We run a network that carries blood samples, medicines and small parcels between hospitals and unattended ground stations. We want a six-rotor delivery drone that flies these routes by itself, with box and battery exchanged at each end.

1. Volume: 100 aircraft a year.
2. Payload: 4 kg, in a closed box that takes a parcel of 200 x 250 x 120 mm.
3. Mass with battery and empty box: 9.8 kg.
4. With 4 kg aboard: 22 minutes of hover on 1,450 W, and 15 km at 15 m/s, each with a quarter of the charge left.
5. Rotors at about 3,300 rpm in hover, for noise near wards.
6. Our chargers serve 44.4 V batteries.
7. It lands on pads 1.9 m across, rotors turning inside the edge, and passes a station door 450 mm high.
8. The box fits our lockers: 360 x 330 x 170 mm.
9. The box stays locked if power fails in flight. On level ground one person can exchange it without tools, with the power off.
10. The battery is changed by hand, without tools, in under a minute. A battery that is not fully home must not let the aircraft fly.
11. With one rotor stopped, it must still come down under control.
12. Landing gear that catches on touchdown takes 150 N fore and aft, on the centreline, without damage.
13. It works outdoors all year, in steady rain.
14. It finds the pad by itself, sees obstacles ahead, and keeps a second radio link if the mobile network drops.
15. Cost aim: 9,000 dollars each, battery included.

The maker should be an established builder of commercial unmanned aircraft, with its own assembly, machining, sheet-metal and printing shops, and suppliers for composites, plastics and foam moulding, forming, castings, springs, electronics and finishing.

## Design

**What 4 kg costs in the air**

At the target mass the loaded aircraft weighs 13.8 kg, or 135 N. Hover power falls with disc area, so I want the largest propellers that the pad allows with some 100 mm to spare all round. With 24 inch blades and a 42 mm gap between neighbours, the aircraft measures 1,914 mm over its blade tips, which is too wide. I take 21 inch, 533 mm; 18 inch blades would have 0.73 of their disc area and need about 17% more power. The hubs sit on a hexagon of 575 mm radius, and the whole is 1,683 mm across, which leaves 108 mm all round for landing error.

Each rotor gives 49 N at 5,000 rpm for 1.3 N m. A direct-drive outrunner with a 60 x 8 mm stator lasts at 0.7 N m and peaks at 1.3, so I need no gearing. My running mass estimate is not 9.8 kg but about 11.3, so I size for 15.3 kg, or 150 N. That is 25 N a rotor, and 25 / 49 x 1.3 = 0.66 N m: inside the lasting torque, with little to spare and on an estimated mass, so the windings' heat in a summer hover is to be measured before release. The target mass would bring the torque to 0.60. If one rotor stops, its opposite must nearly idle too, and four carry 150 / 4 = 38 N each at 1.0 N m. That is below their peak, but how long they bear it has to be measured against the time of a descent. Two 696 bearings carry each shaft. The shaft's head sits on top of the bell, and a washer and screw under the lower bearing complete the thrust path.

The battery is twelve cells in series, 44.4 V and 16 Ah, so 710 Wh. Hover at 3,550 rpm takes 6 x 0.66 N m x 372 rad/s = 1.47 kW at the shafts, so about 1.8 kW with losses and electronics, and three quarters of the charge lasts just under 18 minutes. A 20 Ah pack would add 0.8 kg and bring hover torque to the full 0.7 N m, for about 21 minutes. It still misses 22 and leaves the motors nothing, so I stay at 16 Ah.

**Arms that must not ring**

Loaded hover is about 3,550 rpm, or 59 Hz, and empty hover about 51 Hz. I start from 20 x 20 x 0.8 mm aluminium tube, with a second moment of 3,781 mm4. A front arm is free for about 290 mm, so its stiffness is 3 x 69,000 x 3,781 / 290³ = 32 N/mm. With 0.32 kg at the tip it rings at 50 Hz, right at empty hover.

A 25 x 25 x 1.5 tube would cure that, but over 3.8 m of tube it adds 0.8 kg. Moulded carbon arms would be lighter, but the rear spars are bent by 24 degrees and would each need a mould and hand work, which the cost aim does not carry. Instead I let the two 1 mm decks of 7075, which join the tubes anyway, run out along all six arms as tapered flanges. Each millimetre of width on both decks adds 2 x 10.5² = 220 mm4. At the side arm's root, 70 mm wide, the section reaches 19,200 mm4, five times the tube. I estimate the lowest arm mode at 68 Hz, still to be tested. Strength is not the issue: where the flanges end, the tube alone sees 49 N x 105 mm / 378 mm3 = 14 MPa, against some 97 in fatigue for 6061-T6.

The flanges work only while they are bonded, so structural epoxy joins tubes and decks. Bolts in sleeves keep the joint from peeling and the tube from being crushed. At each flange's end a printed rib and saddle clamp it on the tube. The decks are laser cut and the tubes sawn or bent and drilled in a jig, so the whole frame needs only jigs and bending tools.

**Skin and small pieces**

A laminated carbon shell is stiffer and lighter, but it costs hours of labour each. An injection mould more than a metre across is out of reach at 100 a year. I form both shells from ASA over plugs and rout their openings. As the frame takes the loads, walls of 1.2 and 1.35 mm are enough. The upper shell laps 6 mm over the lower, like a lid, so rain runs off. The hatch closes on a gasket squeezed from 3 to 2 mm. Rain that enters a motor leaves through a drain in the light cover below it, and the boards are varnished.

Brackets, sockets, rails and pods are sintered PA12: at 100 to 600 of each a year their shapes cost no tooling. The clear light covers and the bead-foam box are moulded.

The legs are 16 x 1 mm tube. A 150 N catch puts 75 N on each of two legs, 194 mm below the socket's mouth: 14,550 N mm / 166 mm3 = 88 MPa, well within the 240 at which 6061-T6 yields. Braces run from the sockets to the cross spar.

**A box that lets go only when told**

The box hangs 45 mm over the ground between the skids. I considered a winch, but it adds mass and a cable, and the stations need neither. Two hooks reach into hard pockets in the box's sides. The load hangs just outside their pivots, so it draws them shut. One servo turns a double crank, which stops 4 degrees past dead centre and locks both hooks without current. On the ground the crank waits at 75 degrees. There, slots in the hooks leave them to springs of about 2 N at the nose: a box clicks in, and fingers can let it out with the power off. To draw both hooks fully open takes about 0.15 N m at the crank, and the servo lasts at 1. Set down, the box's top is at 150 mm and the hooks' lowest points at 159, so it slides out sideways.

If the power goes while the crank is locked, a hand has to turn it, and under a closed dome that would take tools. So the dome has a 52 mm hole over the crank, with a rubber plug that is pulled out by hand, and the crank has a 20 mm lever for a finger. I specify a servo that turns unpowered at 0.3 N m or less: 15 mm out on the lever that is 0.3 / 0.015 = 20 N, pressed until the lever lies nearly flat. In flight the plug keeps rain and hands out, and the crank stays past dead centre. Air at 15 m/s lifts the plug with no more than about 135 Pa x 0.0021 m2 = 0.3 N. The aircraft does not arm until the crank is back on its lock switch.

The battery slides in from the tail on two rails, to a blind-mate socket and a sprung catch. Two ejector pins press it back with 44 N. If the catch has not caught, they push it 11 mm out, the data contacts open, and the aircraft does not arm.

A 10 AWG pair feeds a distribution board with a 30 A fuse for each arm. The speed controllers sit under the arm roots, in the air that the rotors' wash draws through the shell, and the phase leads run inside the spars. A stereo pair and a radar look ahead, and a camera and height lidar look down from the chin. A 900 MHz radio backs up the 5G modem, whose stub antennas keep the height to 393 mm.

**Assembly and service**

The tubes are fitted out on the bench, then bonded and bolted between the decks in a jig that sets the motor plane. The upper deck brings the latch's servo with it; rails, hooks, boards and harness follow, then legs and motors, then the lower shell and the skids. The propellers go on before the upper shell, which lifts off past the motors once sixteen screws are out and its leads are unplugged under the hatch; with battery and skids off, the lower one comes down after twenty.

**Where it stands against the brief**

The lighter frame and shells and the larger propellers named below are not in the model that follows yet. They must be in before release, and wait for the buyer's answer.

- Volume: met by the choice of processes; the largest tools are the shells' forming plugs.
- Payload and parcel: met for room, at least 220 x 290 x 134 mm inside. The hooks are to be proof-loaded.
- Mass: missed, about 11.3 kg against 9.8, to be weighed. Aluminium and formed plastic are the price of the cost aim. Frame and shells must lose 1.5 kg, probably as moulded laminates still to be weighed and priced: will the buyer go past the cost aim for them?
- Hover: missed, just under 18 minutes on 1.8 kW. At the target mass it would take 1.8 x (13.8 / 15.3)^1.5 = 1.54 kW and last 21 minutes, so the propellers must also grow by 1.54 / 1.45, or 6%, to about 566 mm. With the same gaps the aircraft is then 1,782 mm across and has 59 mm all round for landing error, not 108; landing accuracy and arm mode are to be tested at that size.
- Range: 15 km takes 16.7 minutes, so even if cruise needs no more than hover, one minute is left for climb and landing. The whole flight's energy is to be worked out, then tested; the changes above would leave five minutes.
- Rotor speed: missed by 8%, at 3,550 rpm. The target mass alone brings it to 3,550 x √(13.8 / 15.3) = 3,370.
- Battery voltage: met. Door: met, 393 mm of 450. Pad: met for size, 1,683 mm of 1,900; landing within 108 mm of its middle is still to be shown by test.
- Locker: met, 320 x 290 x 150 mm.
- Box lock: met by layout. Exchange with the power off: met by layout, as 20 N on the crank's lever, under the plug in the dome, frees the hooks; the servo's 0.3 N m and the whole exchange are to be tested by hand. If the servo's gears seize while locked, the upper shell must still come off, which takes tools.
- Battery: no tools needed; the minute and the interlock are to be tested.
- One rotor stopped: thrust suffices; control is not shown. With the opposite rotor near idle, a tilt to one side can be righted only by letting the aircraft yaw, so the flight controller must give up heading. That is to be simulated, then tested.
- Skid: the legs hold a catch on the centreline; the printed tees and sockets are to be tested. A catch at a skid's end would load the nearer leg 2.6 times as hard, to 229 MPa, close to yield, and is to be tested too; a leg that stays bent needs a thicker wall.
- Rain, landing, obstacle sensing and second link: to be tested.
- Frost and heat: open. A cold battery gives less than the charge reckoned with here; the buyer is to name the coldest and the hottest day, and flight time is to be measured at the one, the windings' heat at the other.
- Cost: not costed; parts and labour are to be priced before release. Formed shells, aluminium tube and printed brackets serve it.

Two more weak spots are mine. The arm mode lies only 15% above loaded hover, and a hard climb passes through it, so every rotor is balanced with its propeller to 5 g mm and the first aircraft gets a vibration sweep. The frame also depends on its glue, so the bond is inspected before the shells go on.

design.py (build123d, millimetres) builds the pieces and their assembly, and ends with product, the parts list, where each made piece names the folder of its shop programs. Its other words: bodies: what moves as one, the first standing still; joins: how the copies of a body hold; joints: a tree, each at 0 in the pose drawn; after: joints that move first; holds_by: the pair that keeps a setting, or hand, or load; lifted: off the floor for this move; stops: copies that meet at the end of a range; loops: pins that close a linkage; followers: pushed along until they touch; springs: their two ends; cables: drawn only; order: each copy with the way it comes from, and how far; show: about six seconds of the product at work; comes_out: pulls right out; along: threaded on before the wire is fixed; pushed: stays until it is moved on; in_place: wound, tied or threaded where it sits; limbs: a latch, tab or flap that bends as part of its piece; carries: the load of its use; yearly: how many are made in a year; spec: the ratings, loads, sizes and flows of such a product; drives: what moves each axis; tools: tool points with their payload; balances: it walks, flies, swims or balances; tolerances: datums, sizes and fits that matter, by piece. Part 1 of 4:

FILE: design.py
import functools
import math
from collections import defaultdict

from build123d import *


# ---------------------------------------------------------------- Skin
MOTOR_CIRCLE = 575
SEAM = 284  # height of the chine, where the two shells meet
BELLY = 165
WALL = 1.2
WALLS = {1: WALL, -1: 1.35}  # upper and lower shell, as their sheets thin in forming
BOND = 0.2  # glue line
LAP, LAP_GAP, LAP_DRAFT = 6, 0.5, 0.35  # the upper shell laps over the lower like a lid, sheds rain, and lifts off for service
TIP_CUT, TIP_GAP, TIP_LIP = 37, 1, 6  # it ends short of the motors, which stay on; their collars reach under its ends
# Control rows of the right half of the body, nose to tail: x and y of the chine, heights of shoulder, haunch, crown and bilge
BODY = [
    (0, -405, 298, 306, None, 205),
    (64, -397, 298, 305, None, 205),
    (128, -362, 299, 305, None, 205),
    (166, -317, 303, 312, 318, 205),
    (196, -262, 306, 319, 326, 212),
    (218, -196, 307, 326, 335, 215),
    (235, -128, 307, 334, 343, 215),
    (243, -35, 307, 340, 350, 215),
    (244, 50, 307, 340, 351, 215),
    (242, 114, 307, 335, 348, 215),
    (222, 182, 306, 326, 340, 215),
    (182, 238, 303, 317, 330, 215),
    (134, 284, 300, 312, None, 215),  # tail
    (70, 319, 300, 313, None, 215),
    (0, 330, 300, 314, None, 215),
]
SHOULDER_IN, HAUNCH_IN, BILGE_IN, FLOOR_IN = 0.985, 0.9, 0.96, 0.87  # these lines in plan, as shares of the chine
ARM_DRAFT = 0.15
# Control rows of the arms, from the motor inward: distance, both edges, top, bottom
ARM_TIP = [(-21, -20, 20, 297, 274), (2, -26, 26, 297, 270), (26, -24, 24, 297, 266), (70, -25, 25, 299, 263), (115, -27, 27, 301, 259),
           (160, -29, 29, 302, 253)]
FRONT_ARM = ARM_TIP + [(190, -36, 32, 303, 232)]
SIDE_ARM = ARM_TIP + [(230, -31, 31, 303, 244), (292, -36, 51, 304, 230)]
REAR_ARM = ARM_TIP + [(215, -32, 25, 302, 246), (265, -54, 19, 303, 234)]
FRONT_SWEEP, REAR_SWEEP = 21, 5  # angles of the arm tips to the fore-and-aft line
# The six rotors, anticlockwise from the right: bearing, heading of the arm toward the body, angle of the blades
ROTORS = {
    "right": (0, 180, 91),
    "rear right": (60, 270 - REAR_SWEEP, 154),
    "rear left": (120, 270 + REAR_SWEEP, 34),
    "left": (180, 0, 93),
    "front left": (240, 90 - FRONT_SWEEP, 150),
    "front right": (300, 90 + FRONT_SWEEP, 35),
}
ARMS = [("front right", FRONT_ARM, 3), ("right", SIDE_ARM, 6), ("rear right", REAR_ARM, 9)]  # with the body row at which each root begins

HATCH_W, HATCH_BACK, HATCH_CORNER, HATCH_FRONT, HATCH_R = 300, -228, -305, -386, 12
HATCH_GAP, HATCH_T, GASKET_T, LEDGE_T, LEDGE_W = 0.6, 1.8, 2, 2, 8
HATCH_SCREWS = [(side * x, y, z) for x, y, z in ((135, -243, 320.5), (45, -243, 323), (110, -329, 307), (45, -365, 304.5)) for side in (1, -1)]
HATCH_BOSS_D, HATCH_BOSS_H, HATCH_HOLE, GASKET_FREE = 9, 5, 4, 3
PUCK_Y, PUCK_D, PUCK_Z, PUCK_H, PUCK_PITCH = -346, 58, 312, 14, 32
STOP_D, STOP_TRAVEL = 10, 1.5
GNSS_X, GNSS_D, GNSS_Z, GNSS_H = 196, 48, 322, 28
GNSS_SCREWS, GNSS_LEAD, GNSS_HOLE, SEAL_SQUEEZE, SEAL_TURN = [(-12, -15), (12, -15)], (0, 16), 52, 0.2, 185
SEAL_BORE, SEAL_LIP = 45, 0.4  # the free bore of the seal's lip, and its thickness
FORK_Y, FORK_D, FORK_Z, FORK_SPLAY, FORK_NECK, FORK_HOLE = 190, 60, 350, 35, 15, 14
WHIP_D, WHIP_L, WHIP_STUD_D, WHIP_STUD_L = 18, 34, 8, 7
EYE_X, EYE_Z, EYE_D, EYE_FRONT, EYE_L = 58, 210, 30, -384, 36
CHIN_Y, CHIN_D, CHIN_Z, CHIN_H, CHIN_WALL = -335, 46, 146, 44, 2
BAR_X, BAR_SCREW_Y, BOSS = 38, (-340, -331), (8, 10)  # the camera bar hangs from the nose tray; a boss for an insert
CAMERA_D, CAMERA_L, LENS_D, LENS_L = 22, 22, 16, 3
LANDING_CAMERA_Y, LIDAR_Y, LIDAR = -7.5, 10.5, (20, 12, 10)  # in the chin pod
BAY_TOP, BAY_PLAY, BAY_FLARE, BAY_DRAFT, BAY_R, BAY_EDGE = 201, 2.5, 6, 3, 10, 3  # the cargo bay is formed in the belly
POCKET_X, POCKET_W, POCKET_R, ROOF_SLOT, ROOF_SLOT_W = 177, 40, 14, (133, 170), 10  # room for a hook and for two fingers on it
BEAD_Y, BEAD = (-100, -35, 35, 100), (200, 18, 2.5)
BAY_SCREW_Y, BAY_PAD_Y, BAY_PAD = 148, 128, (20, 20, 8)  # the pads press the box on its hooks, and give 3 more
ROOF_UNDER, ROOF_OVER, BELLY_INSIDE = BAY_TOP - BOND, BAY_TOP - BOND + WALLS[-1], BELLY - BOND + WALLS[-1]
VENT_W, VENT_L, VENT_PITCH, ARM_VENTS, INTAKES, INTAKE_Y, FILTER = 6, 44, 11, 3, 9, -252, (106, 56, 3)
BUNG_HOLE = 20  # ways to the screws of the dome's posts
PORT_W, PORT_Y, PORT_L, PORT_R, PORT_TOP = 108, 294, 70, 11, 277  # battery opening in the tail
RAMP_X, RAMP_W, RAMP_RUN, RAMP_RISE, RAMP_FLAT = 38, 4, 20, 9, 12  # runners that lift the pack from the sill to its rails
TIP_HOLE = 34

# ---------------------------------------------------------------- Frame
TUBE, TUBE_WALL, SPAR_Z, DECK = 20, 0.8, 282, 1
SPAR_BOTTOM, SPAR_TOP = SPAR_Z - TUBE / 2, SPAR_Z + TUBE / 2
DECK_BOTTOM, DECK_TOP = SPAR_BOTTOM - DECK, SPAR_TOP + DECK
M3, M3_CLEAR, TAPPING_CLEAR, TAPPING_PILOT, SMALL_PILOT, INSERT_D = 3, 3.4, 3.2, 2.3, 1.7, 4
SLEEVE_D, SLEEVE_BORE, SLEEVE_HOLE, LEAD_HOLE = 6, 3.2, 6.1, 12
SLEEVE_L = TUBE - TUBE_WALL - 0.2  # it stands on the bottom wall and ends under the top face, so that the decks squeeze the tube
SPAR_START, FRONT_SPAR_END = 24, 515  # stations along a spar count from its motor
BEND_START, BEND_R, BEND_ANGLE, REAR_SPAR_TAIL = 186, 100, 24, 290
SEAT_SCREWS, LEAD_STATION, RIB_STATION, RIB_T = (33, 48), 160, 111, 8
RIB_SCREW_Y, RIB_SCREW_Z, RIB_HOLE, RIB_LEAD_Y, RIB_GAP, INSERT_HOLE = 15, 265, 7, 21, 0.5, 7.5
POST_X, POST_Y, POST_H, POST_D, POST_PAD, POST_TILT = 66, (-189, 192), 35.8, 9, 22, 10  # posts from the dome to the upper deck
FRONT_ESC, SIDE_ESC, REAR_ESC = 228, 263, 38  # the rear stations count from the end of the bend
FRONT_BOLTS, REAR_BOLTS, ANCHOR_PITCH, MAST_PITCH = (305, 507), (80, 272), 24, 24  # bolts lie close to where the tubes meet, so that the decks span little
FRONT_BEAM, REAR_BEAM, BEAM_EDGE, TRAY_BOLT, DOCK_BOLT, RAIL_BOLT = 328, 420, 7, 48, 16, 59
FOOT_T, WASHER_T = 7, 0.5  # legs, brace anchors, battery rails, dock and nose tray bolt through the tubes by feet of one thickness
# Both decks run out along every spar as tapered flanges, which keep the arms from ringing with the rotors; rib and saddle clamp their ends
DECK_TIP = [(LEAD_STATION, 16), (RIB_STATION + 6, 9), (RIB_STATION - 6, 9)]  # a flange's end: station, half width
DECK_OUTLINE = [  # corners of the right half, nose to tail; a flange's end lies between each row and the next
    [(100, -228), (186, -290)],
    [(200, -210), (151, -105), (207, -35), (315, -27)],
    [(315, 27), (210, 35), (188, 118), (244, 199), (284, 287)],
    [(246, 298), (225, 253), (203, 228)],
]
DECK_GAPS = [[(116, -228), (188, -280), (168, -228)], [(122, -30), (147, -92), (197, -30)], [(139, 26), (200, 26), (182, 104)]]
DECK_WINDOWS = [[(140, -208), (152, -182), (86, -14)], [(100, 14), (192, 180), (180, 208)]]  # their outer sides, nose to tail
# Slots lighten the decks over the middle of the tubes: their width, and their ends along spars and beams
DECK_SLOT, TIP_SLOT, FRONT_SLOTS, REAR_SLOTS = 13, (123, 186), [(260, 296), (314, 360), (383, 473)], [(92, 172), (182, 262)]
BEAM_SLOTS = {-1: [(-9, 9), (23, 41), (55, 93), (107, 125)], 1: [(-50, 50), (68, 93), (107, 125), (139, 190)]}
GROMMET_ROOM, ESC_HOLE, ESC_ACCESS = 16, 4, 8  # in the lower deck, round a lead grommet and a controller's screw; in the upper, over that screw
UPPER_SPINE, POST_EAR = 60, 38  # half width of the upper deck's middle, and its corners under the dome's posts
DECK_CORNER, WINDOW_CORNER = 5, 8
LOWER_DECK_EYES, UPPER_DECK_EYES = [(254, 92, 44)], [(-119, 68, 170), (96, 40, 116), (182, 28, 36)]  # y, width, length
TAIL_W, TAIL_Y, KEEPER_Y, KEEPER = 130, 304, 296, (28, 14)
TAIL_FLANGE, TAIL_BEND = 11, 4 * DECK  # the tongue's end is bent up, so that it does not give way to the battery's catch
TAIL_FLAT = TAIL_Y - DECK - TAIL_BEND
HOOK_SLOT = (29, 7)

# ---------------------------------------------------------------- Rotor drive
MOTOR_Z, MOTOR_D, MOTOR_H = 298, 67, 23
MOTOR_PCD = 25  # standard motor face: four M3 on a 25 circle
SEAT_D, SEAT_T, SEAT_NECK, SEAT_SHOULDER, SEAT_END, SEAT_CORNER = 34, 7, 12.5, 19, 55, 6.5  # seat
SEAT_PLUG, SEAT_CHANNEL = TUBE - 2 * (TUBE_WALL + BOND), 14  # the tongue, and the channel that lightens it
SEAT_NECK_TOP, SEAT_NECK_BOTTOM, SEAT_FLOOR, LEAD_X, LEAD_SLOT = 294, 286, 278, 15, 10
PILOT_D, PILOT_H = 17, 1.2
BASE_D, BASE_T, BASE_HUB_D, BASE_HUB_H, STEM_D, STEM_H = 58, 2, 33, 6.5, 20, 16
BASE_VENTS, BASE_VENT_D, BASE_VENT_R, LEAD_BUSH = 6, 8, 22.5, (8.4, 1, 3)
BEARING_BORE, BEARING_D, BEARING_W, RING_D, BASE_BORE, SPACER_BORE = 6, 15, 5, 8.9, 13, 6.1  # 696 bearings
BEARING_SEAT = BEARING_D - 0.01  # M7
STATOR_D, STATOR_H, SLOTS, COIL_RISE = 60, 8, 24, 3
POLES, AIR_GAP, MAGNET_T, YOKE_BOTTOM = 28, 0.3, 2, 4.5
YOKE_BORE = STATOR_D + 2 * (AIR_GAP + MAGNET_T)
BELL_WEB, BELL_RIM, BELL_TOP, BELL_HUB_D, BELL_HUB, BOSS_D = 18.3, 20.5, 21.5, 22, 17, 8.4
BELL_VENTS, BELL_VENT_D, BELL_VENT_R = 6, 16, 21
SHAFT_END, SHAFT_PRESS, SHAFT_HEAD_D, SHAFT_HEAD_ROOM, SHAFT_HEAD_H, SHAFT_THREAD = 0.7, 0.03, 7, 7.4, 1.5, 8
SHAFT_WASHER_T = 1.5
PROP_PILOT_D, PROP_PILOT_H, PROP_PITCH = 4, 5, 12  # standard propeller face: 4 pilot, two M3 at 12
PROP_D, PROP_HUB, PROP_PIVOT, PLATE_D, PLATE_T = 533, (58, 24, 7), 19, 22, 2
# Sections of a blade: radius, chord, pitch angle, thickness
BLADE = [(26, 18, 0, 5), (36, 24, 10, 4.5), (52, 44, 19, 4), (72, 51, 20, 3.6), (110, 45, 14.5, 3.2), (160, 37, 10, 2.6), (215, 27, 7.5, 2),
         (PROP_D / 2, 17, 6, 1.4)]
AEROFOIL = [(0.45, 0), (0.3, 0.55), (0, 0.65), (-0.3, 0.4), (-0.55, 0), (-0.2, -0.2), (0.25, -0.35)]  # shares of chord and thickness
ESC, ESC_PITCH, BULLET, BULLET_PITCH, BULLET_Z = (56, 24, 14), 40, (4.6, 6), 5.5, -8
LIGHT_Z, LIGHT_D, LIGHT_H, LIGHT_WALL, LIGHT_POST_Y, LIGHT_POST_D, LIGHT_LEDGE = 271, 32.6, 8, 1.6, 11.5, 6.4, 6.8
LIGHT_BOARD_D, LIGHT_BOARD_T, LIGHT_NOTCH, LIGHT_LEAD, DRAIN_D = 28.4, 1, 7.4, (5, 4), 7

# ---------------------------------------------------------------- Legs
SKID_Y, SKID_L, SKID_D = 218, 370, 36
LEG_X, LEG_D, LEG_WALL, LEG_BOTTOM, LEG_TOP, LEG_PLAY = 116, 16, 1, 29, 262, 0.2  # legs
LEG_BOLT_Z, LEG_HOLE, SOCKET_D, SOCKET_BOTTOM, SOCKET_PITCH, FLANGE_T = 235, 19, 22, 212, 32, 3
TEE_D, TEE_L, TEE_TOP, PLUG_HEAD = 24, 26, 66, 2  # the cushions give 6 before a tee meets the ground
TEE_BOLT_Z = LEG_BOTTOM + LEG_TOP - LEG_BOLT_Z  # a leg fits either way up
BRACE_D, BRACE_L, BRACE_Z, BRACE_ANGLE, BRACE_START, BRACE_GRIP, BRACE_BOSS = 8, 198, 219, 12, 12.5, 20, 11.4  # from each socket's mouth up to the cross spar

# ---------------------------------------------------------------- Cargo box and latch
BOX_W, BOX_L, BOX_R, BOX_BOTTOM, BOX_RIM, BOX_TOP = 290, 320, 12, 45, 180, 195  # set down, it slides out sideways under belly and hooks
BOX_WALL, BOX_FLOOR, BOX_DRAFT, ROOM_R, LID_PLUG, LID_WALL, LID_PLAY = 8, 10, 1.5, 7, 8, 6, 0.4
RECESS_X, RECESS_TOP, RECESS_W, RECESS_WALL = 125, 145, 130, 8  # the grips lie under the belly, clear of the hooks
CATCH_Z, CATCH_EDGE, CATCH_L, CATCH_POCKET, CATCH_WALL = 183, 144, 100, 48, 2.5
STRAP_Y, STRAP_W, STRAP_T = 100, 20, 1
HOOK_X, HOOK_Y, HOOK_T, HOOK_GAP = 136, -11, 5, 4  # hooks and crank lie in front of HOOK_Y; the load hangs outside the pivot and draws the hook shut
HOOK_NOSE_X, HOOK_RAMP, HOOK_REACH, TAKE_UP, HOOK_SWING = 131, 35, 14.5, (5, 2), 11  # ramps: degrees from upright; take-up: length and rise
HOOK_HUB, HOOK_SHANK, HOOK_KNEE, HOOK_SEAT, SPRING_Z = 7, 8, 28, 5, 260
LEDGE_RISE = 0.15  # a hook has to lift the box so far to swing out from under it
HOOK_SPRING = {"wire": 0.8, "outer": 8, "active_coils": 8, "free_length": 26, "fitted_length": 18}  # 2 N at the nose
LINK_Z, CRANK_R, PAST_CENTRE, LUG_L, LUG_W = 324, 10, 4, 26, 6
# At 0 the links lock the hooks. On the ground the crank waits at LATCH_READY, where their slots leave them to their springs: a box clicks in,
# and a hand can let it out. From there to LATCH_SWING the links draw them open.
LATCH_READY, LATCH_SWING, LINK_SLOT, LINK_PLAY = 75, 124, 7.5, 0.5
PIN_D, PIN_PLAY, PIN_HEAD, PIN_TIP, GROOVE_D, GROOVE_W = 5, 0.05, (8, 2), 1.75, 4, 0.75
LINK_W, LINK_GAP, EYE_R, BUSH_FLANGE = 6, 0.15, 4.5, (7.5, 1)  # a link bears the stalled servo without buckling
HOOK_FACE, HOOK_MIDDLE, BUSH_L = HOOK_Y - HOOK_T, HOOK_Y - HOOK_T / 2, HOOK_T + 2 * LINK_GAP
# With the power off, a finger turns the crank by its lever, through a plugged hole in the dome; the plug's ridge: length, thickness, foot and top
LEVER_L, HAND_AT, HAND_HOLE, HAND_RIDGE = 20, (-5, HOOK_MIDDLE), 52, (20, 3, 348.7, 360)
CRANK_PIN = (CRANK_R * math.cos(math.radians(PAST_CENTRE)), -CRANK_R * math.sin(math.radians(PAST_CENTRE)))
LINKS = {side: ((side * CRANK_PIN[0], LINK_Z + side * CRANK_PIN[1]), (side * (HOOK_X + LINK_SLOT), LINK_Z)) for side in (1, -1)}
LINK_L = math.dist(*LINKS[1])
SERVO, SERVO_AXIS, SERVO_HOLES, SERVO_FRONT, SERVO_EAR_Y, SERVO_EAR_T = (40, 34, 20), 10, (48, 10), -4, 4, 2.5  # standard servo: 40 x 20, holes 48 x 10
HORN_D, HORN_T, HORN_PCD, HORN_TURN = 19, 3, 14, 56  # disc horn of a 25-tooth servo
BRACKET_SCREWS, BRACKET_WALL = [(-20, 20), (40, 20), (34, -20)], 8
SWITCH, SWITCH_PITCH, SWITCH_LEVER, SWITCH_TRAVEL, PLUNGER = (12.8, 5.8, 6.5), 6.5, 1.2, 1.2, (3, 3, 3.8)
LOCK_SWITCH_Y, LOCK_SWITCH_Z, STOP_TOP = -13.7, 302.6, 308.5
BOX_SWITCH_AT, BOX_SWITCH, BOX_PLUNGER, BOX_SWITCH_RANGE = (110, HOOK_MIDDLE), (12, 20), (6, 16), (-3, 4)  # in the bay's roof, on the line about which the box rocks
BOX_LEAD = (88, 232)  # x and z at which that switch's lead runs forward, between battery and brace

# ---------------------------------------------------------------- Battery
PACK_W, PACK_FLOOR, PACK_TOP, PACK_SHEET, PACK_BEND, PACK_FLANGE = 86, 204, 266, 0.8, 1, 102  # inside the tray; width over its flanges
PACK_FRONT, CELLS_FRONT, PACK_BACK, CAP_WALL, CAP_PLAY = -174, -140, 272, 2, 0.2
BRICK, BRICK_GAP, PAD_W, PAD_FREE, PAD_PITCH = (76, 190, 56), 1, 12, 8, 50  # only soft pads lie over the cells, which may swell by a tenth
BRICK_X = BRICK_GAP + (BRICK[0] - PACK_W) / 2  # terminals and leads lie in a lined channel on the right
TERMINAL, TERMINAL_Y, TERMINAL_Z, LINER_T, FLANGE_NOSE = (5.5, 12, 10), 75, 8, 0.5, (3, 8)
CELLS_BACK = CELLS_FRONT + 2 * BRICK[1] + 3 * BRICK_GAP
TRAY_FRONT, COVER_BACK, PLUG_Z = PACK_FRONT + CAP_WALL, 260, 232
CAP_SCREW_Y, CAP_SIDE_Z, CAP_TOP_X = (-165, 252), 214, 30
CATCH_ROOT, CATCH_END, CATCH_W, CATCH_T, BARB_TOP, CATCH_SWING, CATCH_PLAY = 262, 316, 24, 3, 273, 6, 1
THUMB_Z, GRIP_Y, GRIP_Z, GRIP_T, FINGER_W, FINGER_Z = 256, 306, 245, 7, 54, (218, 272)
BROW_Y, BROW_Z, SILL_Y, SILL_Z = 311, (273.4, 275.8), 298, (215, 217.5)  # ribs behind the finger holes' edges, where a palm pushes the pack home
PLUG, PLUG_PIN, PLUG_PITCH, PLUG_SCREWS, SOCKET, SOCKET_SCREWS = (44, 12, 16), (6, 12), 24, 32, (48, 26, 24), 36
BMS, BMS_X = (60, 16, 36), 10
POWER_X, POWER_Z, POWER_D, POWER_DEPTH = 12, 228, 12, 14  # push button, behind the lower finger hole
RAIL_Y, RAIL_L, RAIL_X, RAIL_W, RAIL_H, RAIL_PLAY = SKID_Y / 2, 338, 45.5, 9, 9, 0.4
RAIL_MOUTH = (4, 16, 2.5)  # how far the groove flares sideways, along and in height
RAIL_SCREW = (58, 160)  # holds the lower deck's tongue, which keeps the battery's catch
DOCK_WALL, DOCK_HALF, DOCK_BOTTOM, DOCK_STOP = 3, 30, 214, PACK_FRONT - CATCH_PLAY
SOCKET_Y = DOCK_STOP - 1 - SOCKET[1] / 2
DOCK_FACE = SOCKET_Y - SOCKET[1] / 2
# Two sprung pins hold the pack against its catch with 44 N, and push it out of the socket if the catch has not caught
EJECTOR_X, EJECTOR_Z, EJECTOR_D, EJECTOR_HEAD, EJECTOR_GUIDE, EJECTOR_STROKE = 21, 252, 6, (9, 2), 10, 11
EJECTOR_SPRING = {"wire": 0.9, "outer": 8.5, "active_coils": 21, "free_length": 61, "fitted_length": PACK_FRONT - EJECTOR_HEAD[1] - DOCK_FACE}
EJECTOR_GROOVE = EJECTOR_SPRING["fitted_length"] + EJECTOR_GUIDE + EJECTOR_STROKE

# ---------------------------------------------------------------- Avionics
PDB_Y, PDB, PDB_CORNER, PDB_HOLES, STANDOFF_D, STANDOFF_H = -145, (96, 110, 1.6), 4, (84, 98), 4.2, 8
PDB_Z = SPAR_TOP + STANDOFF_H
PDB_TOP = PDB_Z + PDB[2]
ARM_PLUG_X, ARM_PLUGS, ARM_PLUG = 37, {"front": -172, "side": -151, "rear": -130}, (26, 10, 5.2)  # XT30 pair
ARM_PIN_PITCH, ARM_PIN_HOLE, MAIN_LEAD_HOLE = 5, 1.9, 4.4
SIGNAL_PLUG = (10, 11, 4.8)  # JST PH pair, four ways
# Signal plugs on the distribution board: x, y, the way they face
SIGNAL_PLUGS = {"computer": (-28, -192, 270), "modem": (28, -192, 270), "power A": (7, -98, 90), "power B": (25, -98, 90)}
FC_Y, FC, FC_TRAY, DAMPER_PITCH, DAMPER = 95, (46, 84, 17), (70, 94, 1), (58, 80), (8, 8)
FC_Z = DECK_TOP + DAMPER[1] + FC_TRAY[2]
RTK_Y, RTK, RTK_PITCH = 178, (56, 40, 14), 44
RADIO_AT, RADIO, RADIO_WHIP = (-46, 159), (26, 30, 12), (5, 80)
SHELF_W, SHELF_FRONT, SHELF_BACK, SHELF_RIB = 132, -345, -207, 22
COMPUTER_AT, COMPUTER, COMPUTER_HOLES = (-32, -281), (58, 88, 26), (48, 76)
MODEM_AT, MODEM, MODEM_HOLES = (37, -275), (48, 70, 16), (38, 58)
RADAR, RADAR_Z, RADAR_PITCH = (60, 16, 40), 248, 40
CLIP, CLIP_WALL = (14, 8, 17), 1
DECK_CLIPS = {"spine": (78, 0, 0), "arm": (154, -151, 90), "signal": (114, -45, 90)}  # x, y and turn, on both sides
LEFT_CLIP, RIGHT_CLIP = (-42, 0, 0), (52, -45, 0)
COAX_X, DOME_ROLL, DOME_CLIPS = 62, 1.2, [(110, 343.2, -6.8), (20, 348, 0), (-120, 338.9, 6.7)]  # y, z and tilt

UP = (Align.CENTER, Align.CENTER, Align.MIN)
DOWN = (Align.CENTER, Align.CENTER, Align.MAX)
SIDES = (1, -1)
CUT = Mode.SUBTRACT


# ================================================================ Helpers
def grid(pitch, at=(0, 0)):
    """Four points on a rectangle."""
    return [(at[0] + i * pitch[0] / 2, at[1] + j * pitch[1] / 2) for i in SIDES for j in SIDES]


def ring(count, radius, start=0):
    """Points evenly spaced on a circle."""
    return [(radius * math.cos(a), radius * math.sin(a)) for k in range(count) for a in [math.radians(start + 360 * k / count)]]


def both(points):
    """Points of the right half with their mirror images."""
    return [(side * x, *rest) for side in SIDES for x, *rest in points]


def point(place, *at):
    return tuple((place * Pos(*at)).position)


def block(x, y, z):
    """A box between limits in x, y and z."""
    low, high = zip(*(sorted(limits) for limits in (x, y, z)))
    return Solid.make_box(*(b - a for a, b in zip(low, high)), Plane(low))


def turned(*profile):
    """A solid of revolution about Z, from its corners (diameter, z)."""
    with BuildPart() as part:
        with BuildSketch(Plane.XZ):
            Polygon(*[(d / 2, z) for d, z in profile], align=None)
        revolve(axis=Axis.Z)
    return part.part


def tip(name):
    """An arm's frame: origin under its motor, x along the arm toward the body."""
    bearing, heading, _ = ROTORS[name]
    return Rot(0, 0, bearing) * Pos(MOTOR_CIRCLE, 0, 0) * Rot(0, 0, heading - bearing)


def past_bend(side):
    """From a rear arm's frame to the end of its spar's bend."""
    return Pos(BEND_START, -side * BEND_R, 0) * Rot(0, 0, -side * BEND_ANGLE) * Pos(0, side * BEND_R, 0)


def esc_place(name):
    """The middle of an arm's speed controller, x toward the body."""
    if "rear" in name:
        return tip(name) * past_bend(1 if "right" in name else -1) * Pos(REAR_ESC, 0, 0)
    return tip(name) * Pos(FRONT_ESC if "front" in name else SIDE_ESC, 0, 0)


MAST_BOLTS = both([(GNSS_X + s * MAST_PITCH / 2, 0) for s in SIDES])
LEGS = [(side * LEG_X, end * SKID_Y) for end in (-1, 1) for side in SIDES]
LEG_BOLTS = [(x + s * SOCKET_PITCH / 2, y) for x, y in LEGS for s in SIDES]
SHELF_BOLTS = both([(TRAY_BOLT, -SKID_Y)])
RAIL_BOLTS = both([(RAIL_BOLT, 0), (RAIL_BOLT, SKID_Y)])
ANCHOR_BOLTS = both([(LEG_X + s * ANCHOR_PITCH / 2, 0) for s in SIDES])
FOOT_BOLTS = LEG_BOLTS + ANCHOR_BOLTS + SHELF_BOLTS + RAIL_BOLTS + both([(DOCK_BOLT, -SKID_Y)])
SPAR_BOLTS = both([
    *(point(tip("front right"), s, 0, 0)[:2] for s in FRONT_BOLTS),
    *(point(tip("rear right") * past_bend(1), s, 0, 0)[:2] for s in REAR_BOLTS),
    (FRONT_BEAM / 2 - BEAM_EDGE, -SKID_Y), (REAR_BEAM / 2 - BEAM_EDGE, SKID_Y)])
DECK_BOLTS = SPAR_BOLTS + FOOT_BOLTS + MAST_BOLTS
RAIL_HOLES = both([(RAIL_SCREW[0], RAIL_Y + RAIL_SCREW[1])])
POSTS = both([(POST_X, y) for y in POST_Y])
RIB_SCREWS = [point(tip(name), RIB_STATION, s * RIB_SCREW_Y, 0)[:2] for name in ROTORS for s in SIDES]
ESC_SCREWS = [point(esc_place(name), s * ESC_PITCH / 2, 0, 0)[:2] for name in ROTORS for s in SIDES]
GROMMETS = [point(tip(name), LEAD_STATION, 0, 0)[:2] for name in ROTORS]
UNIT_SCREWS = grid(COMPUTER_HOLES, COMPUTER_AT) + grid(MODEM_HOLES, MODEM_AT)
BAR_SCREWS = both([(BAR_X, y) for y in BAR_SCREW_Y])
BAY_SCREWS = [(x, math.copysign(BAY_SCREW_Y, y)) for x, y in LEGS]
HORN_SCREWS = ring(2, HORN_PCD / 2, HORN_TURN)
MOTOR_SCREWS = ring(4, MOTOR_PCD / 2, 45)
BASE_HOLES = [(LEAD_X, 0), *ring(BASE_VENTS, BASE_VENT_R)[1:]]  # the phase leads' way out, and the vents


# ================================================================ The sculpted skin
def bridge(a, b):
    return [(a[k], a[k + 1], b[k + 1], b[k]) for k in range(len(a) - 1)]


def cage(side):
    """The control net of the upper (1) or lower (-1) skin: the body's rows, with the six arms' rows bridged into its flank."""
    up = side > 0
    chine = [(x, y, SEAM) for x, y, *_ in BODY]
    shoulder = [(x * SHOULDER_IN, y * SHOULDER_IN, high) if up else (x * BILGE_IN, y * BILGE_IN, low) for x, y, high, _, _, low in BODY]
    haunch = [(x * HAUNCH_IN, y * HAUNCH_IN, high) if up else (x * FLOOR_IN, y * FLOOR_IN, BELLY) for x, y, _, high, _, _ in BODY]
    roof = [[(x * f, y * 0.95, z + (row[4] - z) * (1 - f ** 3) * up) for f in (0, 0.55)] + [(x, y, z)] for (x, y, z), row in zip(haunch[3:-3], BODY[3:-3])]
    roof = [haunch[:3], *roof, haunch[:-4:-1]]
    roots = [k + step for *_, k in ARMS for step in (0, 1)]
    quads = [q for k, q in enumerate(bridge(chine, shoulder)) if k not in roots] + bridge(shoulder, haunch)
    quads += [q for a, b in zip(roof, roof[1:]) for q in bridge(a, b)]
    for name, rows, k in ARMS:
        arches = []
        for s, y0, y1, top, bottom in rows:
            z = top if up else bottom
            lean = ARM_DRAFT * abs(z - SEAM)
            arches.append([point(tip(name), s, y, h) for y, h in ((y1, SEAM), (y1 - lean, z), ((y0 + y1) / 2, z), (y0 + lean, z), (y0, SEAM))])
        arches.append([chine[k], *shoulder[k:k + 3], chine[k + 2]])
        end, first = point(tip(name), rows[0][0] - 6, 0, SEAM), arches[0]
        quads += [(*first[2::-1], end), (*first[:1:-1], end)] + [q for a, b in zip(arches, arches[1:]) for q in bridge(a, b)]
    quads += [tuple((-x, y, z) for x, y, z in q[::-1]) for q in quads]
    return [q[::side] for q in quads]


@functools.cache
def surface(side, depth):
    """The smooth surface that the control net spans, one bicubic patch to a mesh, lying depth under the paint."""
    corners = [q[k:] + q[:k] for q in cage(side) for k in range(4)]
    fans = defaultdict(list)
    for corner in corners:
        fans[corner[0]].append(corner)

    def mean(vectors):
        return sum(vectors, Vector()) / len(vectors)

    at = {}
    for v, fan in fans.items():
        out = mean([(Vector(a) - Vector(v)).cross(Vector(b) - Vector(v)).normalized() for _, a, _, b in fan])
        out = Vector(out.X, out.Y, 0) if v[2] == SEAM else out
        flare = WALL + LAP_GAP if side > 0 and v[2] == SEAM else 0
        at[v] = Vector(v) - out * (depth - flare) / out.length ** 1.5
    inner = {}
    for v, a, far, b in corners:
        n = 4 if v[2] == SEAM else len(fans[v])
        inner[v, a, b] = (at[v] * n + (at[a] + at[b]) * 2 + at[far]) / (n + 5)

    def along(v, w):
        near = [inner[v, a, b] for _, a, _, b in fans[v] if w in (a, b)]
        return mean(near) if len(near) == 2 else (at[v] * 2 + at[w]) / 3

    def knot(v):
        if v[2] == SEAM:
            return mean([along(v, w) for _, a, _, b in fans[v] for w in (a, b) if w[2] == SEAM])
        return mean([inner[v, a, b] for _, a, _, b in fans[v]])

    return Shell([Face.make_bezier_surface([
        [knot(a), along(a, d), along(d, a), knot(d)],
        [along(a, b), inner[a, b, d], inner[d, a, c], along(d, c)],
        [along(b, a), inner[b, c, a], inner[c, d, b], along(c, d)],
        [knot(b), along(b, c), along(c, b), knot(c)]]) for a, b, c, d in corners[::4]])


def chine_edges(side, depth):
    return [e for e in surface(side, depth).edges() if abs((e @ 0.5).Z - SEAM) < 1e-6]


@functools.cache
def layer(side, outer, inner=None):
    """What lies between two depths under the skin; without the second, all that lies deeper than the first."""
    depths = [outer] if inner is None else [outer, inner]
    rims = [Wire(chine_edges(side, depth)) for depth in depths]
    return Solid(Shell([*(f for depth in depths for f in surface(side, depth).faces()), Face(rims[0], rims[1:])]))


def skirt(side, depth, drop):
    """Faces that run on past the chine with draft, and their far rim."""
    foot = [Pos(0, 0, -side * drop) * edge for edge in chine_edges(side, depth - LAP_DRAFT * drop / LAP)]
    return [Face.make_surface_from_curves(a, b) for a, b in zip(chine_edges(side, depth), foot)], Wire(foot)


@functools.cache
def lapped(wall):
    """The upper skin with its lap."""
    (outer, outer_rim), (inner, inner_rim) = skirt(1, 0, LAP), skirt(1, wall, LAP)
    return Solid(Shell([*surface(1, 0).faces(), *surface(1, wall).faces(), *outer, *inner, Face(outer_rim, [inner_rim])]))


def left_arm(start, end):
    """The room of the left arm between two stations."""
    return block((start - MOTOR_CIRCLE, end - MOTOR_CIRCLE), (-40, 40), (SEAM - 40, SEAM + 40))


def column(sketch):
    """A sketch drawn up through the whole height of the body."""
    return Solid.extrude(sketch.face(), (0, 0, 2 * SEAM))


# ================================================================ Shells and what sits in them
def hatch_outline(grow=0):
    with BuildSketch() as outline:
        with BuildLine():
            Polyline((HATCH_W / 2, HATCH_CORNER), (HATCH_W / 2, HATCH_BACK), (-HATCH_W / 2, HATCH_BACK), (-HATCH_W / 2, HATCH_CORNER))
            ThreePointArc((-HATCH_W / 2, HATCH_CORNER), (0, HATCH_FRONT), (HATCH_W / 2, HATCH_CORNER))
        make_face()
        fillet(outline.vertices(), HATCH_R)
    return Sketch([Face(outline.face().outer_wire().offset_2d(grow))]) if grow else outline.sketch


def motor_centres():
    return [point(tip(name), 0, 0, 0)[:2] for name in ROTORS]


def upper_openings():
    with BuildSketch() as openings:
        add(hatch_outline())
        with Locations(both([(GNSS_X, 0)])):
            Circle(GNSS_HOLE / 2)
        with Locations((0, FORK_Y)):
            Circle(FORK_HOLE / 2)
        with Locations(HAND_AT):
            Circle(HAND_HOLE / 2)
    return openings.sketch


def make_upper_shell():
    with BuildPart() as shell:
        add(lapped(WALL))
        extrude(upper_openings(), 2 * SEAM, dir=(0, 0, 1), mode=CUT)
        with Locations([tip(name) * Pos(TIP_CUT, 0, SEAM) for name in ROTORS]):
            Box(80, 80, 80, align=(Align.MAX, Align.CENTER, Align.CENTER), mode=CUT)
    return shell.part


def make_motor_collar():
    """The top of an arm's tip, bonded round the motor seat; the lower shell's rim slips up into it. In the left arm's frame."""
    end = TIP_CUT - TIP_GAP
    lining = layer(1, WALL / 2, 2 * WALL + LAP_GAP) & left_arm(-40, TIP_CUT + TIP_LIP)
    lining -= Pos(0, 0, 42) * left_arm(-50, end - 4)
    with BuildPart() as collar:
        with Locations((MOTOR_CIRCLE, 0, 0)):
            add(lapped(WALL) & left_arm(-40, end))
            add(lining - (layer(1, 0, WALL + LAP_GAP) & left_arm(end - 1, 2 * end)))
        with BuildSketch():
            Circle((SEAT_D + BOND) / 2)
            SlotCenterPoint((LEAD_X, 0), (SEAT_SHOULDER, 0), LEAD_SLOT)  # lets the motor's bullet plugs through
        extrude(amount=2 * SEAM, mode=CUT)
    return collar.part


def make_dome_post():
    """Bonded under the dome, whose slope its pad follows; its screw is reached past a plug in the belly."""
    with BuildPart() as post:
        Cylinder(POST_D / 2, POST_H - 2, align=UP)
        with Locations(Pos(0, 0, POST_H) * Rot(POST_TILT, 0, 0)):
            add(turned((0, 0), (POST_PAD, 0), (POST_PAD, -1.2), (POST_D - 2, -5), (0, -5)))
        Cylinder(INSERT_D / 2, INSERT_HOLE, align=UP, mode=CUT)
    return post.part


def make_antenna_seal():
    """Sits on the edge of the shell's hole, and grips the right antenna with a thin lip; about that antenna's axis.

    As fitted: stretched over the antenna, the lip turns up into a cuff, which stays on it as the shell shrinks and grows on the metal frame.
    """
    def hoop(bore, outside):
        return Pos(GNSS_X, 0, SEAM) * round_tube(outside, (outside - bore) / 2, SEAM)

    cuff = (GNSS_D - SEAL_BORE) / 2
    with BuildPart() as seal:
        with Locations((-GNSS_X, 0, 0)):
            add(layer(1, -0.8, WALL + 0.8) & hoop(GNSS_HOLE - 1.6, GNSS_HOLE + 4))
            add(layer(1, 0.4, 0.8) & hoop(GNSS_D, GNSS_HOLE - 1))
            add(layer(1, 0.8 - cuff, 0.8) & hoop(GNSS_D - 2 * SEAL_SQUEEZE, GNSS_D + 2 * (SEAL_LIP - SEAL_SQUEEZE)))
            add(layer(1, 0, WALL) & hoop(GNSS_HOLE, GNSS_HOLE + 8), mode=CUT)
    return seal.part


def make_hand_plug():
    """Snaps into the hole over the latch's crank; a hand pulls it out by its ridge."""
    (x, y), (long, thick, low, high), lip = HAND_AT, HAND_RIDGE, HAND_HOLE + 4
    with BuildPart() as plug:
        add(layer(1, -0.8, WALL + 0.8) & Pos(x, y, SEAM) * turned((0, 0), (lip, 0), (lip, SEAM), (0, SEAM)))
        add(block((x - long / 2, x + long / 2), (y - thick / 2, y + thick / 2), (low, high)))
        add(layer(1, 0, WALL) & Pos(x, y, SEAM) * round_tube(HAND_HOLE + 8, 4, SEAM), mode=CUT)
    return plug.part


def lower_openings():
    with BuildSketch() as openings:
        with Locations(motor_centres()):
            Circle(TIP_HOLE / 2)
        with Locations(LEGS):
            Circle(LEG_HOLE / 2)
        with Locations(POSTS):
            Circle(BUNG_HOLE / 2)
        with Locations((0, CHIN_Y)):
            Circle(CHIN_D / 2 + BOND)
    return openings.sketch


def vents():
    """The ends of each cooling slot. Air enters under the computer, and the rotors' wash draws it out past the fins of each speed controller."""
    rows = [(Pos(0, INTAKE_Y) * Rot(0, 0, 90), INTAKES), *((esc_place(name), ARM_VENTS) for name in ROTORS)]
    return [[point(place, s * (VENT_L - VENT_W) / 2, (k - (count - 1) / 2) * VENT_PITCH, 0)[:2] for s in SIDES] for place, count in rows for k in range(count)]


def roof_slots():
    return [[(side * x, HOOK_MIDDLE) for x in ROOF_SLOT] for side in SIDES]


def bay(grow):
    """The room of the cargo bay, grown all round: a funnel that centres the box, a pocket round each hook, and a beaded roof."""
    top = BAY_TOP + grow
    with BuildSketch() as outline:
        RectangleRounded(BOX_W, BOX_L, BAY_R)
        with Locations((0, HOOK_MIDDLE)):
            RectangleRounded(2 * POCKET_X, POCKET_W, BAY_R)
        fillet([v for v in outline.vertices() if abs(abs(v.X) - BOX_W / 2) < 0.01 and abs(v.Y) < POCKET_W], POCKET_R)
    with BuildPart() as room:
        for z, flare in ((BELLY - 1, BAY_FLARE), (BOX_RIM, 0), (top, (BOX_RIM - top) * math.tan(math.radians(BAY_DRAFT)))):
            with BuildSketch(Plane.XY.offset(z)):
                add(Face(outline.face().outer_wire().offset_2d(BAY_PLAY + flare + grow)))
        loft(ruled=True)
        fillet(room.edges().group_by(Axis.Z)[-1], BAY_EDGE + grow)
        with BuildSketch(Plane.XY.offset(top)):
            with Locations([(0, y) for y in BEAD_Y]):
                SlotOverall(BEAD[0] - grow, BEAD[1] - grow)
        extrude(amount=-BEAD[2], taper=60, mode=CUT)
    return room.part


def hull(depth):
    """The faces of the lower skin, with the bay sunk in it."""
    with BuildPart() as body:
        add(layer(-1, depth))
        add(bay(depth), mode=CUT)
        fillet(body.edges(Select.NEW), BAY_EDGE + WALLS[-1] - depth)
    return body.faces().sort_by(Axis.Z)[:-1]


def make_lower_shell():
    with BuildPart() as shell:
        add(Solid(Shell([*hull(0), *hull(WALLS[-1]), Face(Wire(chine_edges(-1, 0)), [Wire(chine_edges(-1, WALLS[-1]))])])))
        with BuildSketch():
            add(lower_openings())
            for slots, wide in ((vents(), VENT_W), (roof_slots(), ROOF_SLOT_W)):
                for a, b in slots:
                    SlotCenterPoint((Vector(a) + Vector(b)) / 2, b, wide)
            with Locations(BAY_SCREWS):
                Circle(HATCH_HOLE / 2)
            with Locations(BOX_SWITCH_AT):
                Circle((BOX_SWITCH[0] + BOND) / 2)
        extrude(amount=2 * SEAM, mode=CUT)
        with BuildSketch():
            with Locations((0, PORT_Y + PORT_L / 2)):
                RectangleRounded(PORT_W, PORT_L, PORT_R)
        extrude(amount=PORT_TOP, mode=CUT)
        with Locations(RIB_SCREWS):  # ways to the screws of the upper shell; they drain the arms too
            Cylinder(RIB_HOLE / 2, SEAM, align=UP, mode=CUT)
        with BuildSketch(Plane.XZ.offset(-EYE_FRONT)):
            with Locations(both([(EYE_X, EYE_Z + BOND)])):
                Circle(EYE_D / 2 + BOND)
        extrude(amount=-EYE_L, mode=CUT)
    return shell.part


def make_port_ramp():
    """Two runners on a strap that is bonded into the tail; they end just under a pack that hangs in its rails."""
    top, sill, half = PACK_FLOOR - PACK_SHEET - RAIL_PLAY, PORT_Y - 0.5, RAMP_X + RAMP_W / 2
    front = sill - RAMP_RUN - RAMP_FLAT
    with BuildPart() as ramp:
        for side in SIDES:
            with BuildSketch(Plane.YZ.offset(side * RAMP_X)):
                Polygon((front, BELLY), (sill, BELLY), (sill, top - RAMP_RISE), (sill - RAMP_RUN, top), (front, top), align=None)
            extrude(amount=RAMP_W / 2, both=True)
        add(block((-half - 3, half + 3), (front, sill - 8), (BELLY, top)) - layer(-1, WALLS[-1] + 1.6))
        add(layer(-1, WALLS[-1] - BOND / 2), mode=Mode.INTERSECT)
    return ramp.part


def make_belly_plug():
    """The skin lies from z = 0 up."""
    lip, wall = BUNG_HOLE + 3, WALLS[-1]
    return turned((0, -1), (lip, -1), (lip, 0), (BUNG_HOLE, 0), (BUNG_HOLE, wall), (lip - 1, wall), (BUNG_HOLE - 1, wall + 2), (BUNG_HOLE - 3, wall + 2),
                  (BUNG_HOLE - 3, 0), (0, 0))


def flat_pad(size):
    with BuildPart() as pad:
        with BuildSketch():
            RectangleRounded(*size[:2], 2)
        extrude(amount=size[2])
    return pad.part


def make_hatch():
    with BuildPart() as hatch:
        add(layer(1, 0, HATCH_T))
        add(column(hatch_outline(-HATCH_GAP)), mode=Mode.INTERSECT)
        with Locations((0, PUCK_Y, PUCK_Z)):  # hollow plinth for the nose puck
            Cylinder(PUCK_D / 2, 12, align=DOWN)
            with Locations((0, 0, -2)):
                Cylinder(PUCK_D / 2 - 1.6, 14, align=DOWN, mode=CUT)
            Hole(6, 3)
            with Locations(both([(PUCK_PITCH / 2, 0)])):
                Hole(M3_CLEAR / 2, 3)
        with Locations(HATCH_SCREWS):
            Cylinder(HATCH_BOSS_D / 2, HATCH_BOSS_H, align=DOWN)
            Hole(HATCH_HOLE / 2, HATCH_BOSS_H + 1)
    return hatch.part


def make_hatch_frame():
    ledge = HATCH_T + GASKET_T
    with BuildSketch() as way_in:
        add(hatch_outline(-LEDGE_W))
        with Locations([at[:2] for at in HATCH_SCREWS]):
            Circle(HATCH_BOSS_D, mode=CUT)
    with BuildPart() as frame:
        add(layer(1, WALL + BOND, ledge + LEDGE_T))
        add(column(hatch_outline(LEDGE_W)), mode=Mode.INTERSECT)
        add(column(hatch_outline(2 * LEDGE_W) - hatch_outline(LEDGE_T)) & layer(1, 2 * WALL + BOND), mode=CUT)  # the flange that is bonded under the skin
        add(column(hatch_outline()) & layer(1, 0, ledge), mode=CUT)
        add(column(way_in), mode=CUT)
        with Locations([(x, y, z - HATCH_BOSS_H + 0.5) for x, y, z in HATCH_SCREWS]):
            Cylinder(HATCH_BOSS_D / 2 + 1.8, 8.5, align=DOWN)
        with Locations([(x, y, z - HATCH_BOSS_H) for x, y, z in HATCH_SCREWS]):
            Cylinder(HATCH_BOSS_D / 2 + 0.4, HATCH_BOSS_H, align=UP, mode=CUT)
            Cylinder(INSERT_D / 2, 6.6, align=DOWN, mode=CUT)
    return frame.part


def make_hatch_gasket():
    with BuildPart() as gasket:
        add(layer(1, HATCH_T + GASKET_T - GASKET_FREE, HATCH_T + GASKET_T))
        add(column(hatch_outline(-1.5)), mode=Mode.INTERSECT)
        add(column(hatch_outline(-6.5)), mode=CUT)
    return gasket.part


def whip_places():
    return [Pos(0, FORK_Y, FORK_Z) * Rot(0, side * FORK_SPLAY, 0) * Pos(0, 0, FORK_NECK) for side in SIDES]


def make_antenna_mount():
    foot = FORK_Z - 26
    with BuildPart() as mount:
        with Locations((0, FORK_Y)):
            add(turned((0, foot), (FORK_D, foot), (FORK_D, FORK_Z - 11), (28, FORK_Z + 3), (24, FORK_Z + 9), (0, FORK_Z + 9)))
        with Locations(whip_places()):
            Cylinder(WHIP_D / 2, FORK_NECK, align=DOWN)
        with Locations((0, FORK_Y)):
            add(turned((0, foot), (FORK_D - 16, foot), (FORK_D - 16, FORK_Z - 8), (18, FORK_Z + 3), (0, FORK_Z + 3)), mode=CUT)
        with Locations(whip_places()):
            Cylinder((WHIP_STUD_D + BOND) / 2, FORK_NECK, align=DOWN, mode=CUT)
        add(layer(1, -BOND), mode=CUT)
    return mount.part


def make_camera_bar():
    """Holds the stereo pods and a spigot for the chin pod to the frame, by two uprights to the nose tray; the pods' faces lie at y = 0."""
    top, (near, far) = DECK_BOTTOM - FLANGE_T - EYE_Z, (y - EYE_FRONT for y in BAR_SCREW_Y)
    chin_y, chin_top = CHIN_Y - EYE_FRONT, CHIN_Z + CHIN_H - EYE_Z
    with BuildPart() as bar:
        with Locations(Plane.XZ):
            with Locations(both([(EYE_X, 0)])):
                Cylinder(EYE_D / 2, EYE_L, align=DOWN)
        fillet(bar.edges().filter_by(GeomType.CIRCLE).group_by(Axis.Y)[0], 3)
        add(block((-EYE_X, EYE_X), (EYE_L - 6, EYE_L), (-8, 8)))
        for side in SIDES:
            with BuildSketch(Plane.YZ.offset(side * BAR_X)):
                Polygon((EYE_L - 6, -8), (EYE_L + 4, -8), (far + 3, top - BOSS[1]), (far + 3, top), (near - 3, top), (EYE_L - 6, 8), align=None)
            extrude(amount=2, both=True)
            with BuildSketch(Plane.YZ.offset(side * 15)):
                Polygon((chin_y - 16, chin_top), (chin_y + 16, chin_top), (chin_y + 16, chin_top + 2), (EYE_L, 8), (EYE_L - 6, 8), (EYE_L - 6, -8), align=None)
            extrude(amount=1, both=True)
        with Locations((0, chin_y, chin_top - 6)):
            add(round_tube(CHIN_D - 2 * CHIN_WALL - BOND, 1.6, 8))
        with Locations([(x, y - EYE_FRONT, top) for x, y in BAR_SCREWS]):
            Cylinder(BOSS[0] / 2, BOSS[1], align=DOWN)
            Cylinder(INSERT_D / 2, INSERT_HOLE, align=DOWN, mode=CUT)
        with Locations(Plane.XZ):
            with Locations(both([(EYE_X, 0)])):
                Cylinder(LENS_D / 2 + BOND, EYE_L, align=DOWN, mode=CUT)
                with Locations((0, 0, -LENS_L)):
                    Cylinder((CAMERA_D + BOND) / 2, EYE_L, align=DOWN, mode=CUT)
    return bar.part

def make_chin_pod():
    with BuildPart() as pod:
        Cylinder(CHIN_D / 2, CHIN_H, align=UP)
        fillet(pod.edges().sort_by(Axis.Z)[0], 5)
        with Locations((0, 0, LENS_L)):
            Cylinder(CHIN_D / 2 - CHIN_WALL, CHIN_H, align=UP, mode=CUT)
        with BuildSketch():
            with Locations((0, LANDING_CAMERA_Y)):
                Circle(LENS_D / 2 + BOND)
            with Locations((0, LIDAR_Y)):
                SlotOverall(LIDAR[0] - 3, LIDAR[1] - 4)
        extrude(amount=LENS_L, mode=CUT)
    return pod.part


# ================================================================ Frame
def tube_section(x):
    with BuildSketch(Plane.YZ.offset(x)) as section:
        RectangleRounded(TUBE, TUBE, TUBE_WALL)
        Rectangle(TUBE - 2 * TUBE_WALL, TUBE - 2 * TUBE_WALL, mode=CUT)
    return section.sketch


def square_tube(start, end):
    with BuildPart() as tube:
        extrude(tube_section(start), end - start, dir=(1, 0, 0))
    return tube.part


def tip_holes(place=Location()):
    """Holes of a spar (x, y, diameter, wall): 1 the top wall, -1 the bottom wall."""
    return [(*point(place, s, 0, 0)[:2], d, -1) for s, d in [*((s, M3_CLEAR) for s in SEAT_SCREWS), (LEAD_STATION, LEAD_HOLE)]]


def bolt_holes(place, stations):
    """A sleeve, or a screw's head, passes the top wall and bears on the bottom one."""
    return [(*point(place, s, 0, 0)[:2], d, wall) for s in stations for d, wall in ((M3_CLEAR, -1), (SLEEVE_HOLE, 1))]


def esc_holes(place):
    return bolt_holes(place, [s * ESC_PITCH / 2 for s in SIDES])


def cross_spar_holes():
    return [hole for name in ("right", "left") for hole in tip_holes(tip(name)) + esc_holes(esc_place(name))] + beam_holes(0)


def front_spar_holes():
    return tip_holes() + esc_holes(Pos(FRONT_ESC, 0, 0)) + bolt_holes(Location(), FRONT_BOLTS)


def rear_spar_holes(side):
    return tip_holes() + esc_holes(past_bend(side) * Pos(REAR_ESC, 0, 0)) + bolt_holes(past_bend(side), REAR_BOLTS)


def beam_holes(end):
    return bolt_holes(Location(), [x for x, y in DECK_BOLTS if y == end * SKID_Y])


def drilled(tube, holes):
    with BuildPart() as spar:
        add(tube)
        for x, y, d, wall in holes:
            with Locations((x, y, wall * TUBE)):
                Cylinder(d / 2, 2 * TUBE, mode=CUT)
    return spar.part


def make_cross_spar():
    with BuildPart() as spar:
        add(drilled(square_tube(SPAR_START - MOTOR_CIRCLE, MOTOR_CIRCLE - SPAR_START), cross_spar_holes()))
        with Locations(Plane.XZ):
            with Locations(both([(HOOK_X, 0)])):
                Hole(PIN_D / 2)
    return spar.part


def make_front_spar():
    return drilled(square_tube(SPAR_START, FRONT_SPAR_END), front_spar_holes())


def make_right_rear_spar():
    with BuildPart() as tube:
        with BuildLine() as path:
            Line((SPAR_START, 0), (BEND_START, 0))
            bend = JernArc((BEND_START, 0), (1, 0), BEND_R, -BEND_ANGLE)
            PolarLine(bend @ 1, REAR_SPAR_TAIL, -BEND_ANGLE)
        sweep(tube_section(SPAR_START), path.wire())
    return drilled(tube.part, rear_spar_holes(1))


def make_left_rear_spar():
    with BuildPart() as spar:
        add(mirror(make_right_rear_spar(), Plane.XZ, mode=Mode.PRIVATE))
    return spar.part


def make_front_beam():
    return drilled(square_tube(-FRONT_BEAM / 2, FRONT_BEAM / 2), beam_holes(-1))


def make_rear_beam():
    return drilled(square_tube(-REAR_BEAM / 2, REAR_BEAM / 2), beam_holes(1))


def make_sleeve():
    """Keeps a deck bolt from crushing the tube."""
    r = SLEEVE_D - PIN_PLAY
    return turned((SLEEVE_BORE, 0), (r - 0.6, 0), (r, 0.3), (r, SLEEVE_L - 0.3), (r - 0.6, SLEEVE_L), (SLEEVE_BORE, SLEEVE_L))


def deck_outline():
    """The corners of a deck's right half, with the ends of its three flanges."""
    end = DECK_TIP + [(s, -half) for s, half in DECK_TIP[::-1]]
    corners = list(DECK_OUTLINE[0])
    for (name, *_), row in zip(ARMS, DECK_OUTLINE[1:]):
        corners += [point(tip(name), s, y, 0)[:2] for s, y in end] + row
    return corners


def deck_slots():
    rows = [(tip("front right"), [TIP_SLOT, *FRONT_SLOTS]), (tip("rear right"), [TIP_SLOT]), (tip("rear right") * past_bend(1), REAR_SLOTS),
            *((Pos(0, end * SKID_Y), spans) for end, spans in BEAM_SLOTS.items())]
    with BuildSketch() as slots:
        for place, spans in rows:
            for start, end in spans:
                with Locations(place * Pos((start + end) / 2, 0)):
                    SlotOverall(end - start, DECK_SLOT)
        mirror(about=Plane.YZ)
    return slots.sketch


def deck(tail, windows, eyes, holes):
    """What both decks share: flanges along the spars, gussets over the joints of the tubes, windows between them, bolt holes and slots for the hooks."""
    right = deck_outline() + tail
    with BuildSketch() as plate:
        Polygon(*right, *[(-x, y) for x, y in right[::-1]], align=None)
        fillet(plate.vertices(), DECK_CORNER)
        add(deck_slots(), mode=CUT)
        with BuildSketch(mode=CUT) as openings:
            for corners in DECK_GAPS + windows:
                Polygon(*corners, align=None)
            mirror(about=Plane.YZ)
            fillet([v for v in openings.vertices() if abs(v.X) > 1], WINDOW_CORNER)
        for y, wide, long in eyes:
            with Locations((0, y)):
                RectangleRounded(wide, long, WINDOW_CORNER, mode=CUT)
        for at, d in [*((at, M3_CLEAR) for at in DECK_BOLTS), *holes]:
            with Locations(at):
                Circle(d / 2, mode=CUT)
        with Locations(both([(HOOK_X, HOOK_MIDDLE)])):
            RectangleRounded(*HOOK_SLOT, 1, mode=CUT)
    return plate.sketch


def lower_deck_flat(end):
    """The lower deck, with its tongue lying flat as far as y = end."""
    windows = [[(0, side[0][1]), *side, (0, side[-1][1])] for side in DECK_WINDOWS]
    holes = [(at, TAPPING_CLEAR) for at in RAIL_HOLES] + [(at, ESC_HOLE) for at in ESC_SCREWS] + [(at, GROMMET_ROOM) for at in GROMMETS]
    with BuildSketch() as flat:
        add(deck([(TAIL_W / 2, deck_outline()[-1][1]), (TAIL_W / 2, end)], windows, LOWER_DECK_EYES, holes))
        with Locations((0, KEEPER_Y - KEEPER[1] / 2)):  # takes the barb of the battery's catch
            RectangleRounded(*KEEPER, 0.8, mode=CUT)
    return flat.sketch


def make_lower_deck():
    outside = TAIL_BEND + DECK
    with BuildPart() as plate:
        extrude(lower_deck_flat(TAIL_Y + DECK_CORNER), DECK, dir=(0, 0, 1))
        add(block((-TAIL_W, TAIL_W), (TAIL_FLAT, TAIL_Y + TAIL_FLANGE), (0, DECK)), mode=CUT)
        revolve(plate.faces().sort_by_distance((0, TAIL_Y, DECK / 2))[0], Axis((0, TAIL_FLAT, outside), (1, 0, 0)), 90)
        extrude(plate.faces().sort_by(Axis.Z)[-1], TAIL_FLANGE - outside)
        fillet(plate.edges().filter_by(Axis.Y).group_by(Axis.Z)[-1], DECK_CORNER)
    return plate.part


def make_upper_deck():
    """The battery socket passes through its front eye when the distribution board is lifted out."""
    (front, rear), x = DECK_WINDOWS, UPPER_SPINE
    windows = [[(x, front[0][1] + POST_EAR), (x + POST_EAR, front[0][1]), *front, (x, front[-1][1])],
               [(x, rear[0][1]), *rear, (x + POST_EAR, rear[-1][1]), (x, rear[-1][1] - POST_EAR)]]
    holes = [(at, STANDOFF_D) for at in grid(PDB_HOLES, (0, PDB_Y))] + [(at, TAPPING_CLEAR) for at in BRACKET_SCREWS]
    holes += [(at, M3_CLEAR) for at in grid(DAMPER_PITCH, (0, FC_Y)) + both([(RTK_PITCH / 2, RTK_Y)])] + [(at, HATCH_HOLE) for at in POSTS]
    holes += [(at, ESC_ACCESS) for at in ESC_SCREWS]
    with BuildPart() as plate:
        extrude(deck([], windows, UPPER_DECK_EYES, holes), DECK, dir=(0, 0, 1))
    return plate.part


def half_rib(side):
    """What fills one shell round the spar and the ends of its flanges; in the left arm's frame."""
    with BuildPart() as rib:
        with Locations((MOTOR_CIRCLE, 0, 0)):
            add(layer(side, WALLS[side] + BOND / 2) & left_arm(RIB_STATION - RIB_T / 2, RIB_STATION + RIB_T / 2))
        with Locations((RIB_STATION, 0, SPAR_Z)):
            Box(RIB_T + 2, TUBE + 2 * BOND, DECK_TOP - DECK_BOTTOM, mode=CUT)
    return rib.part
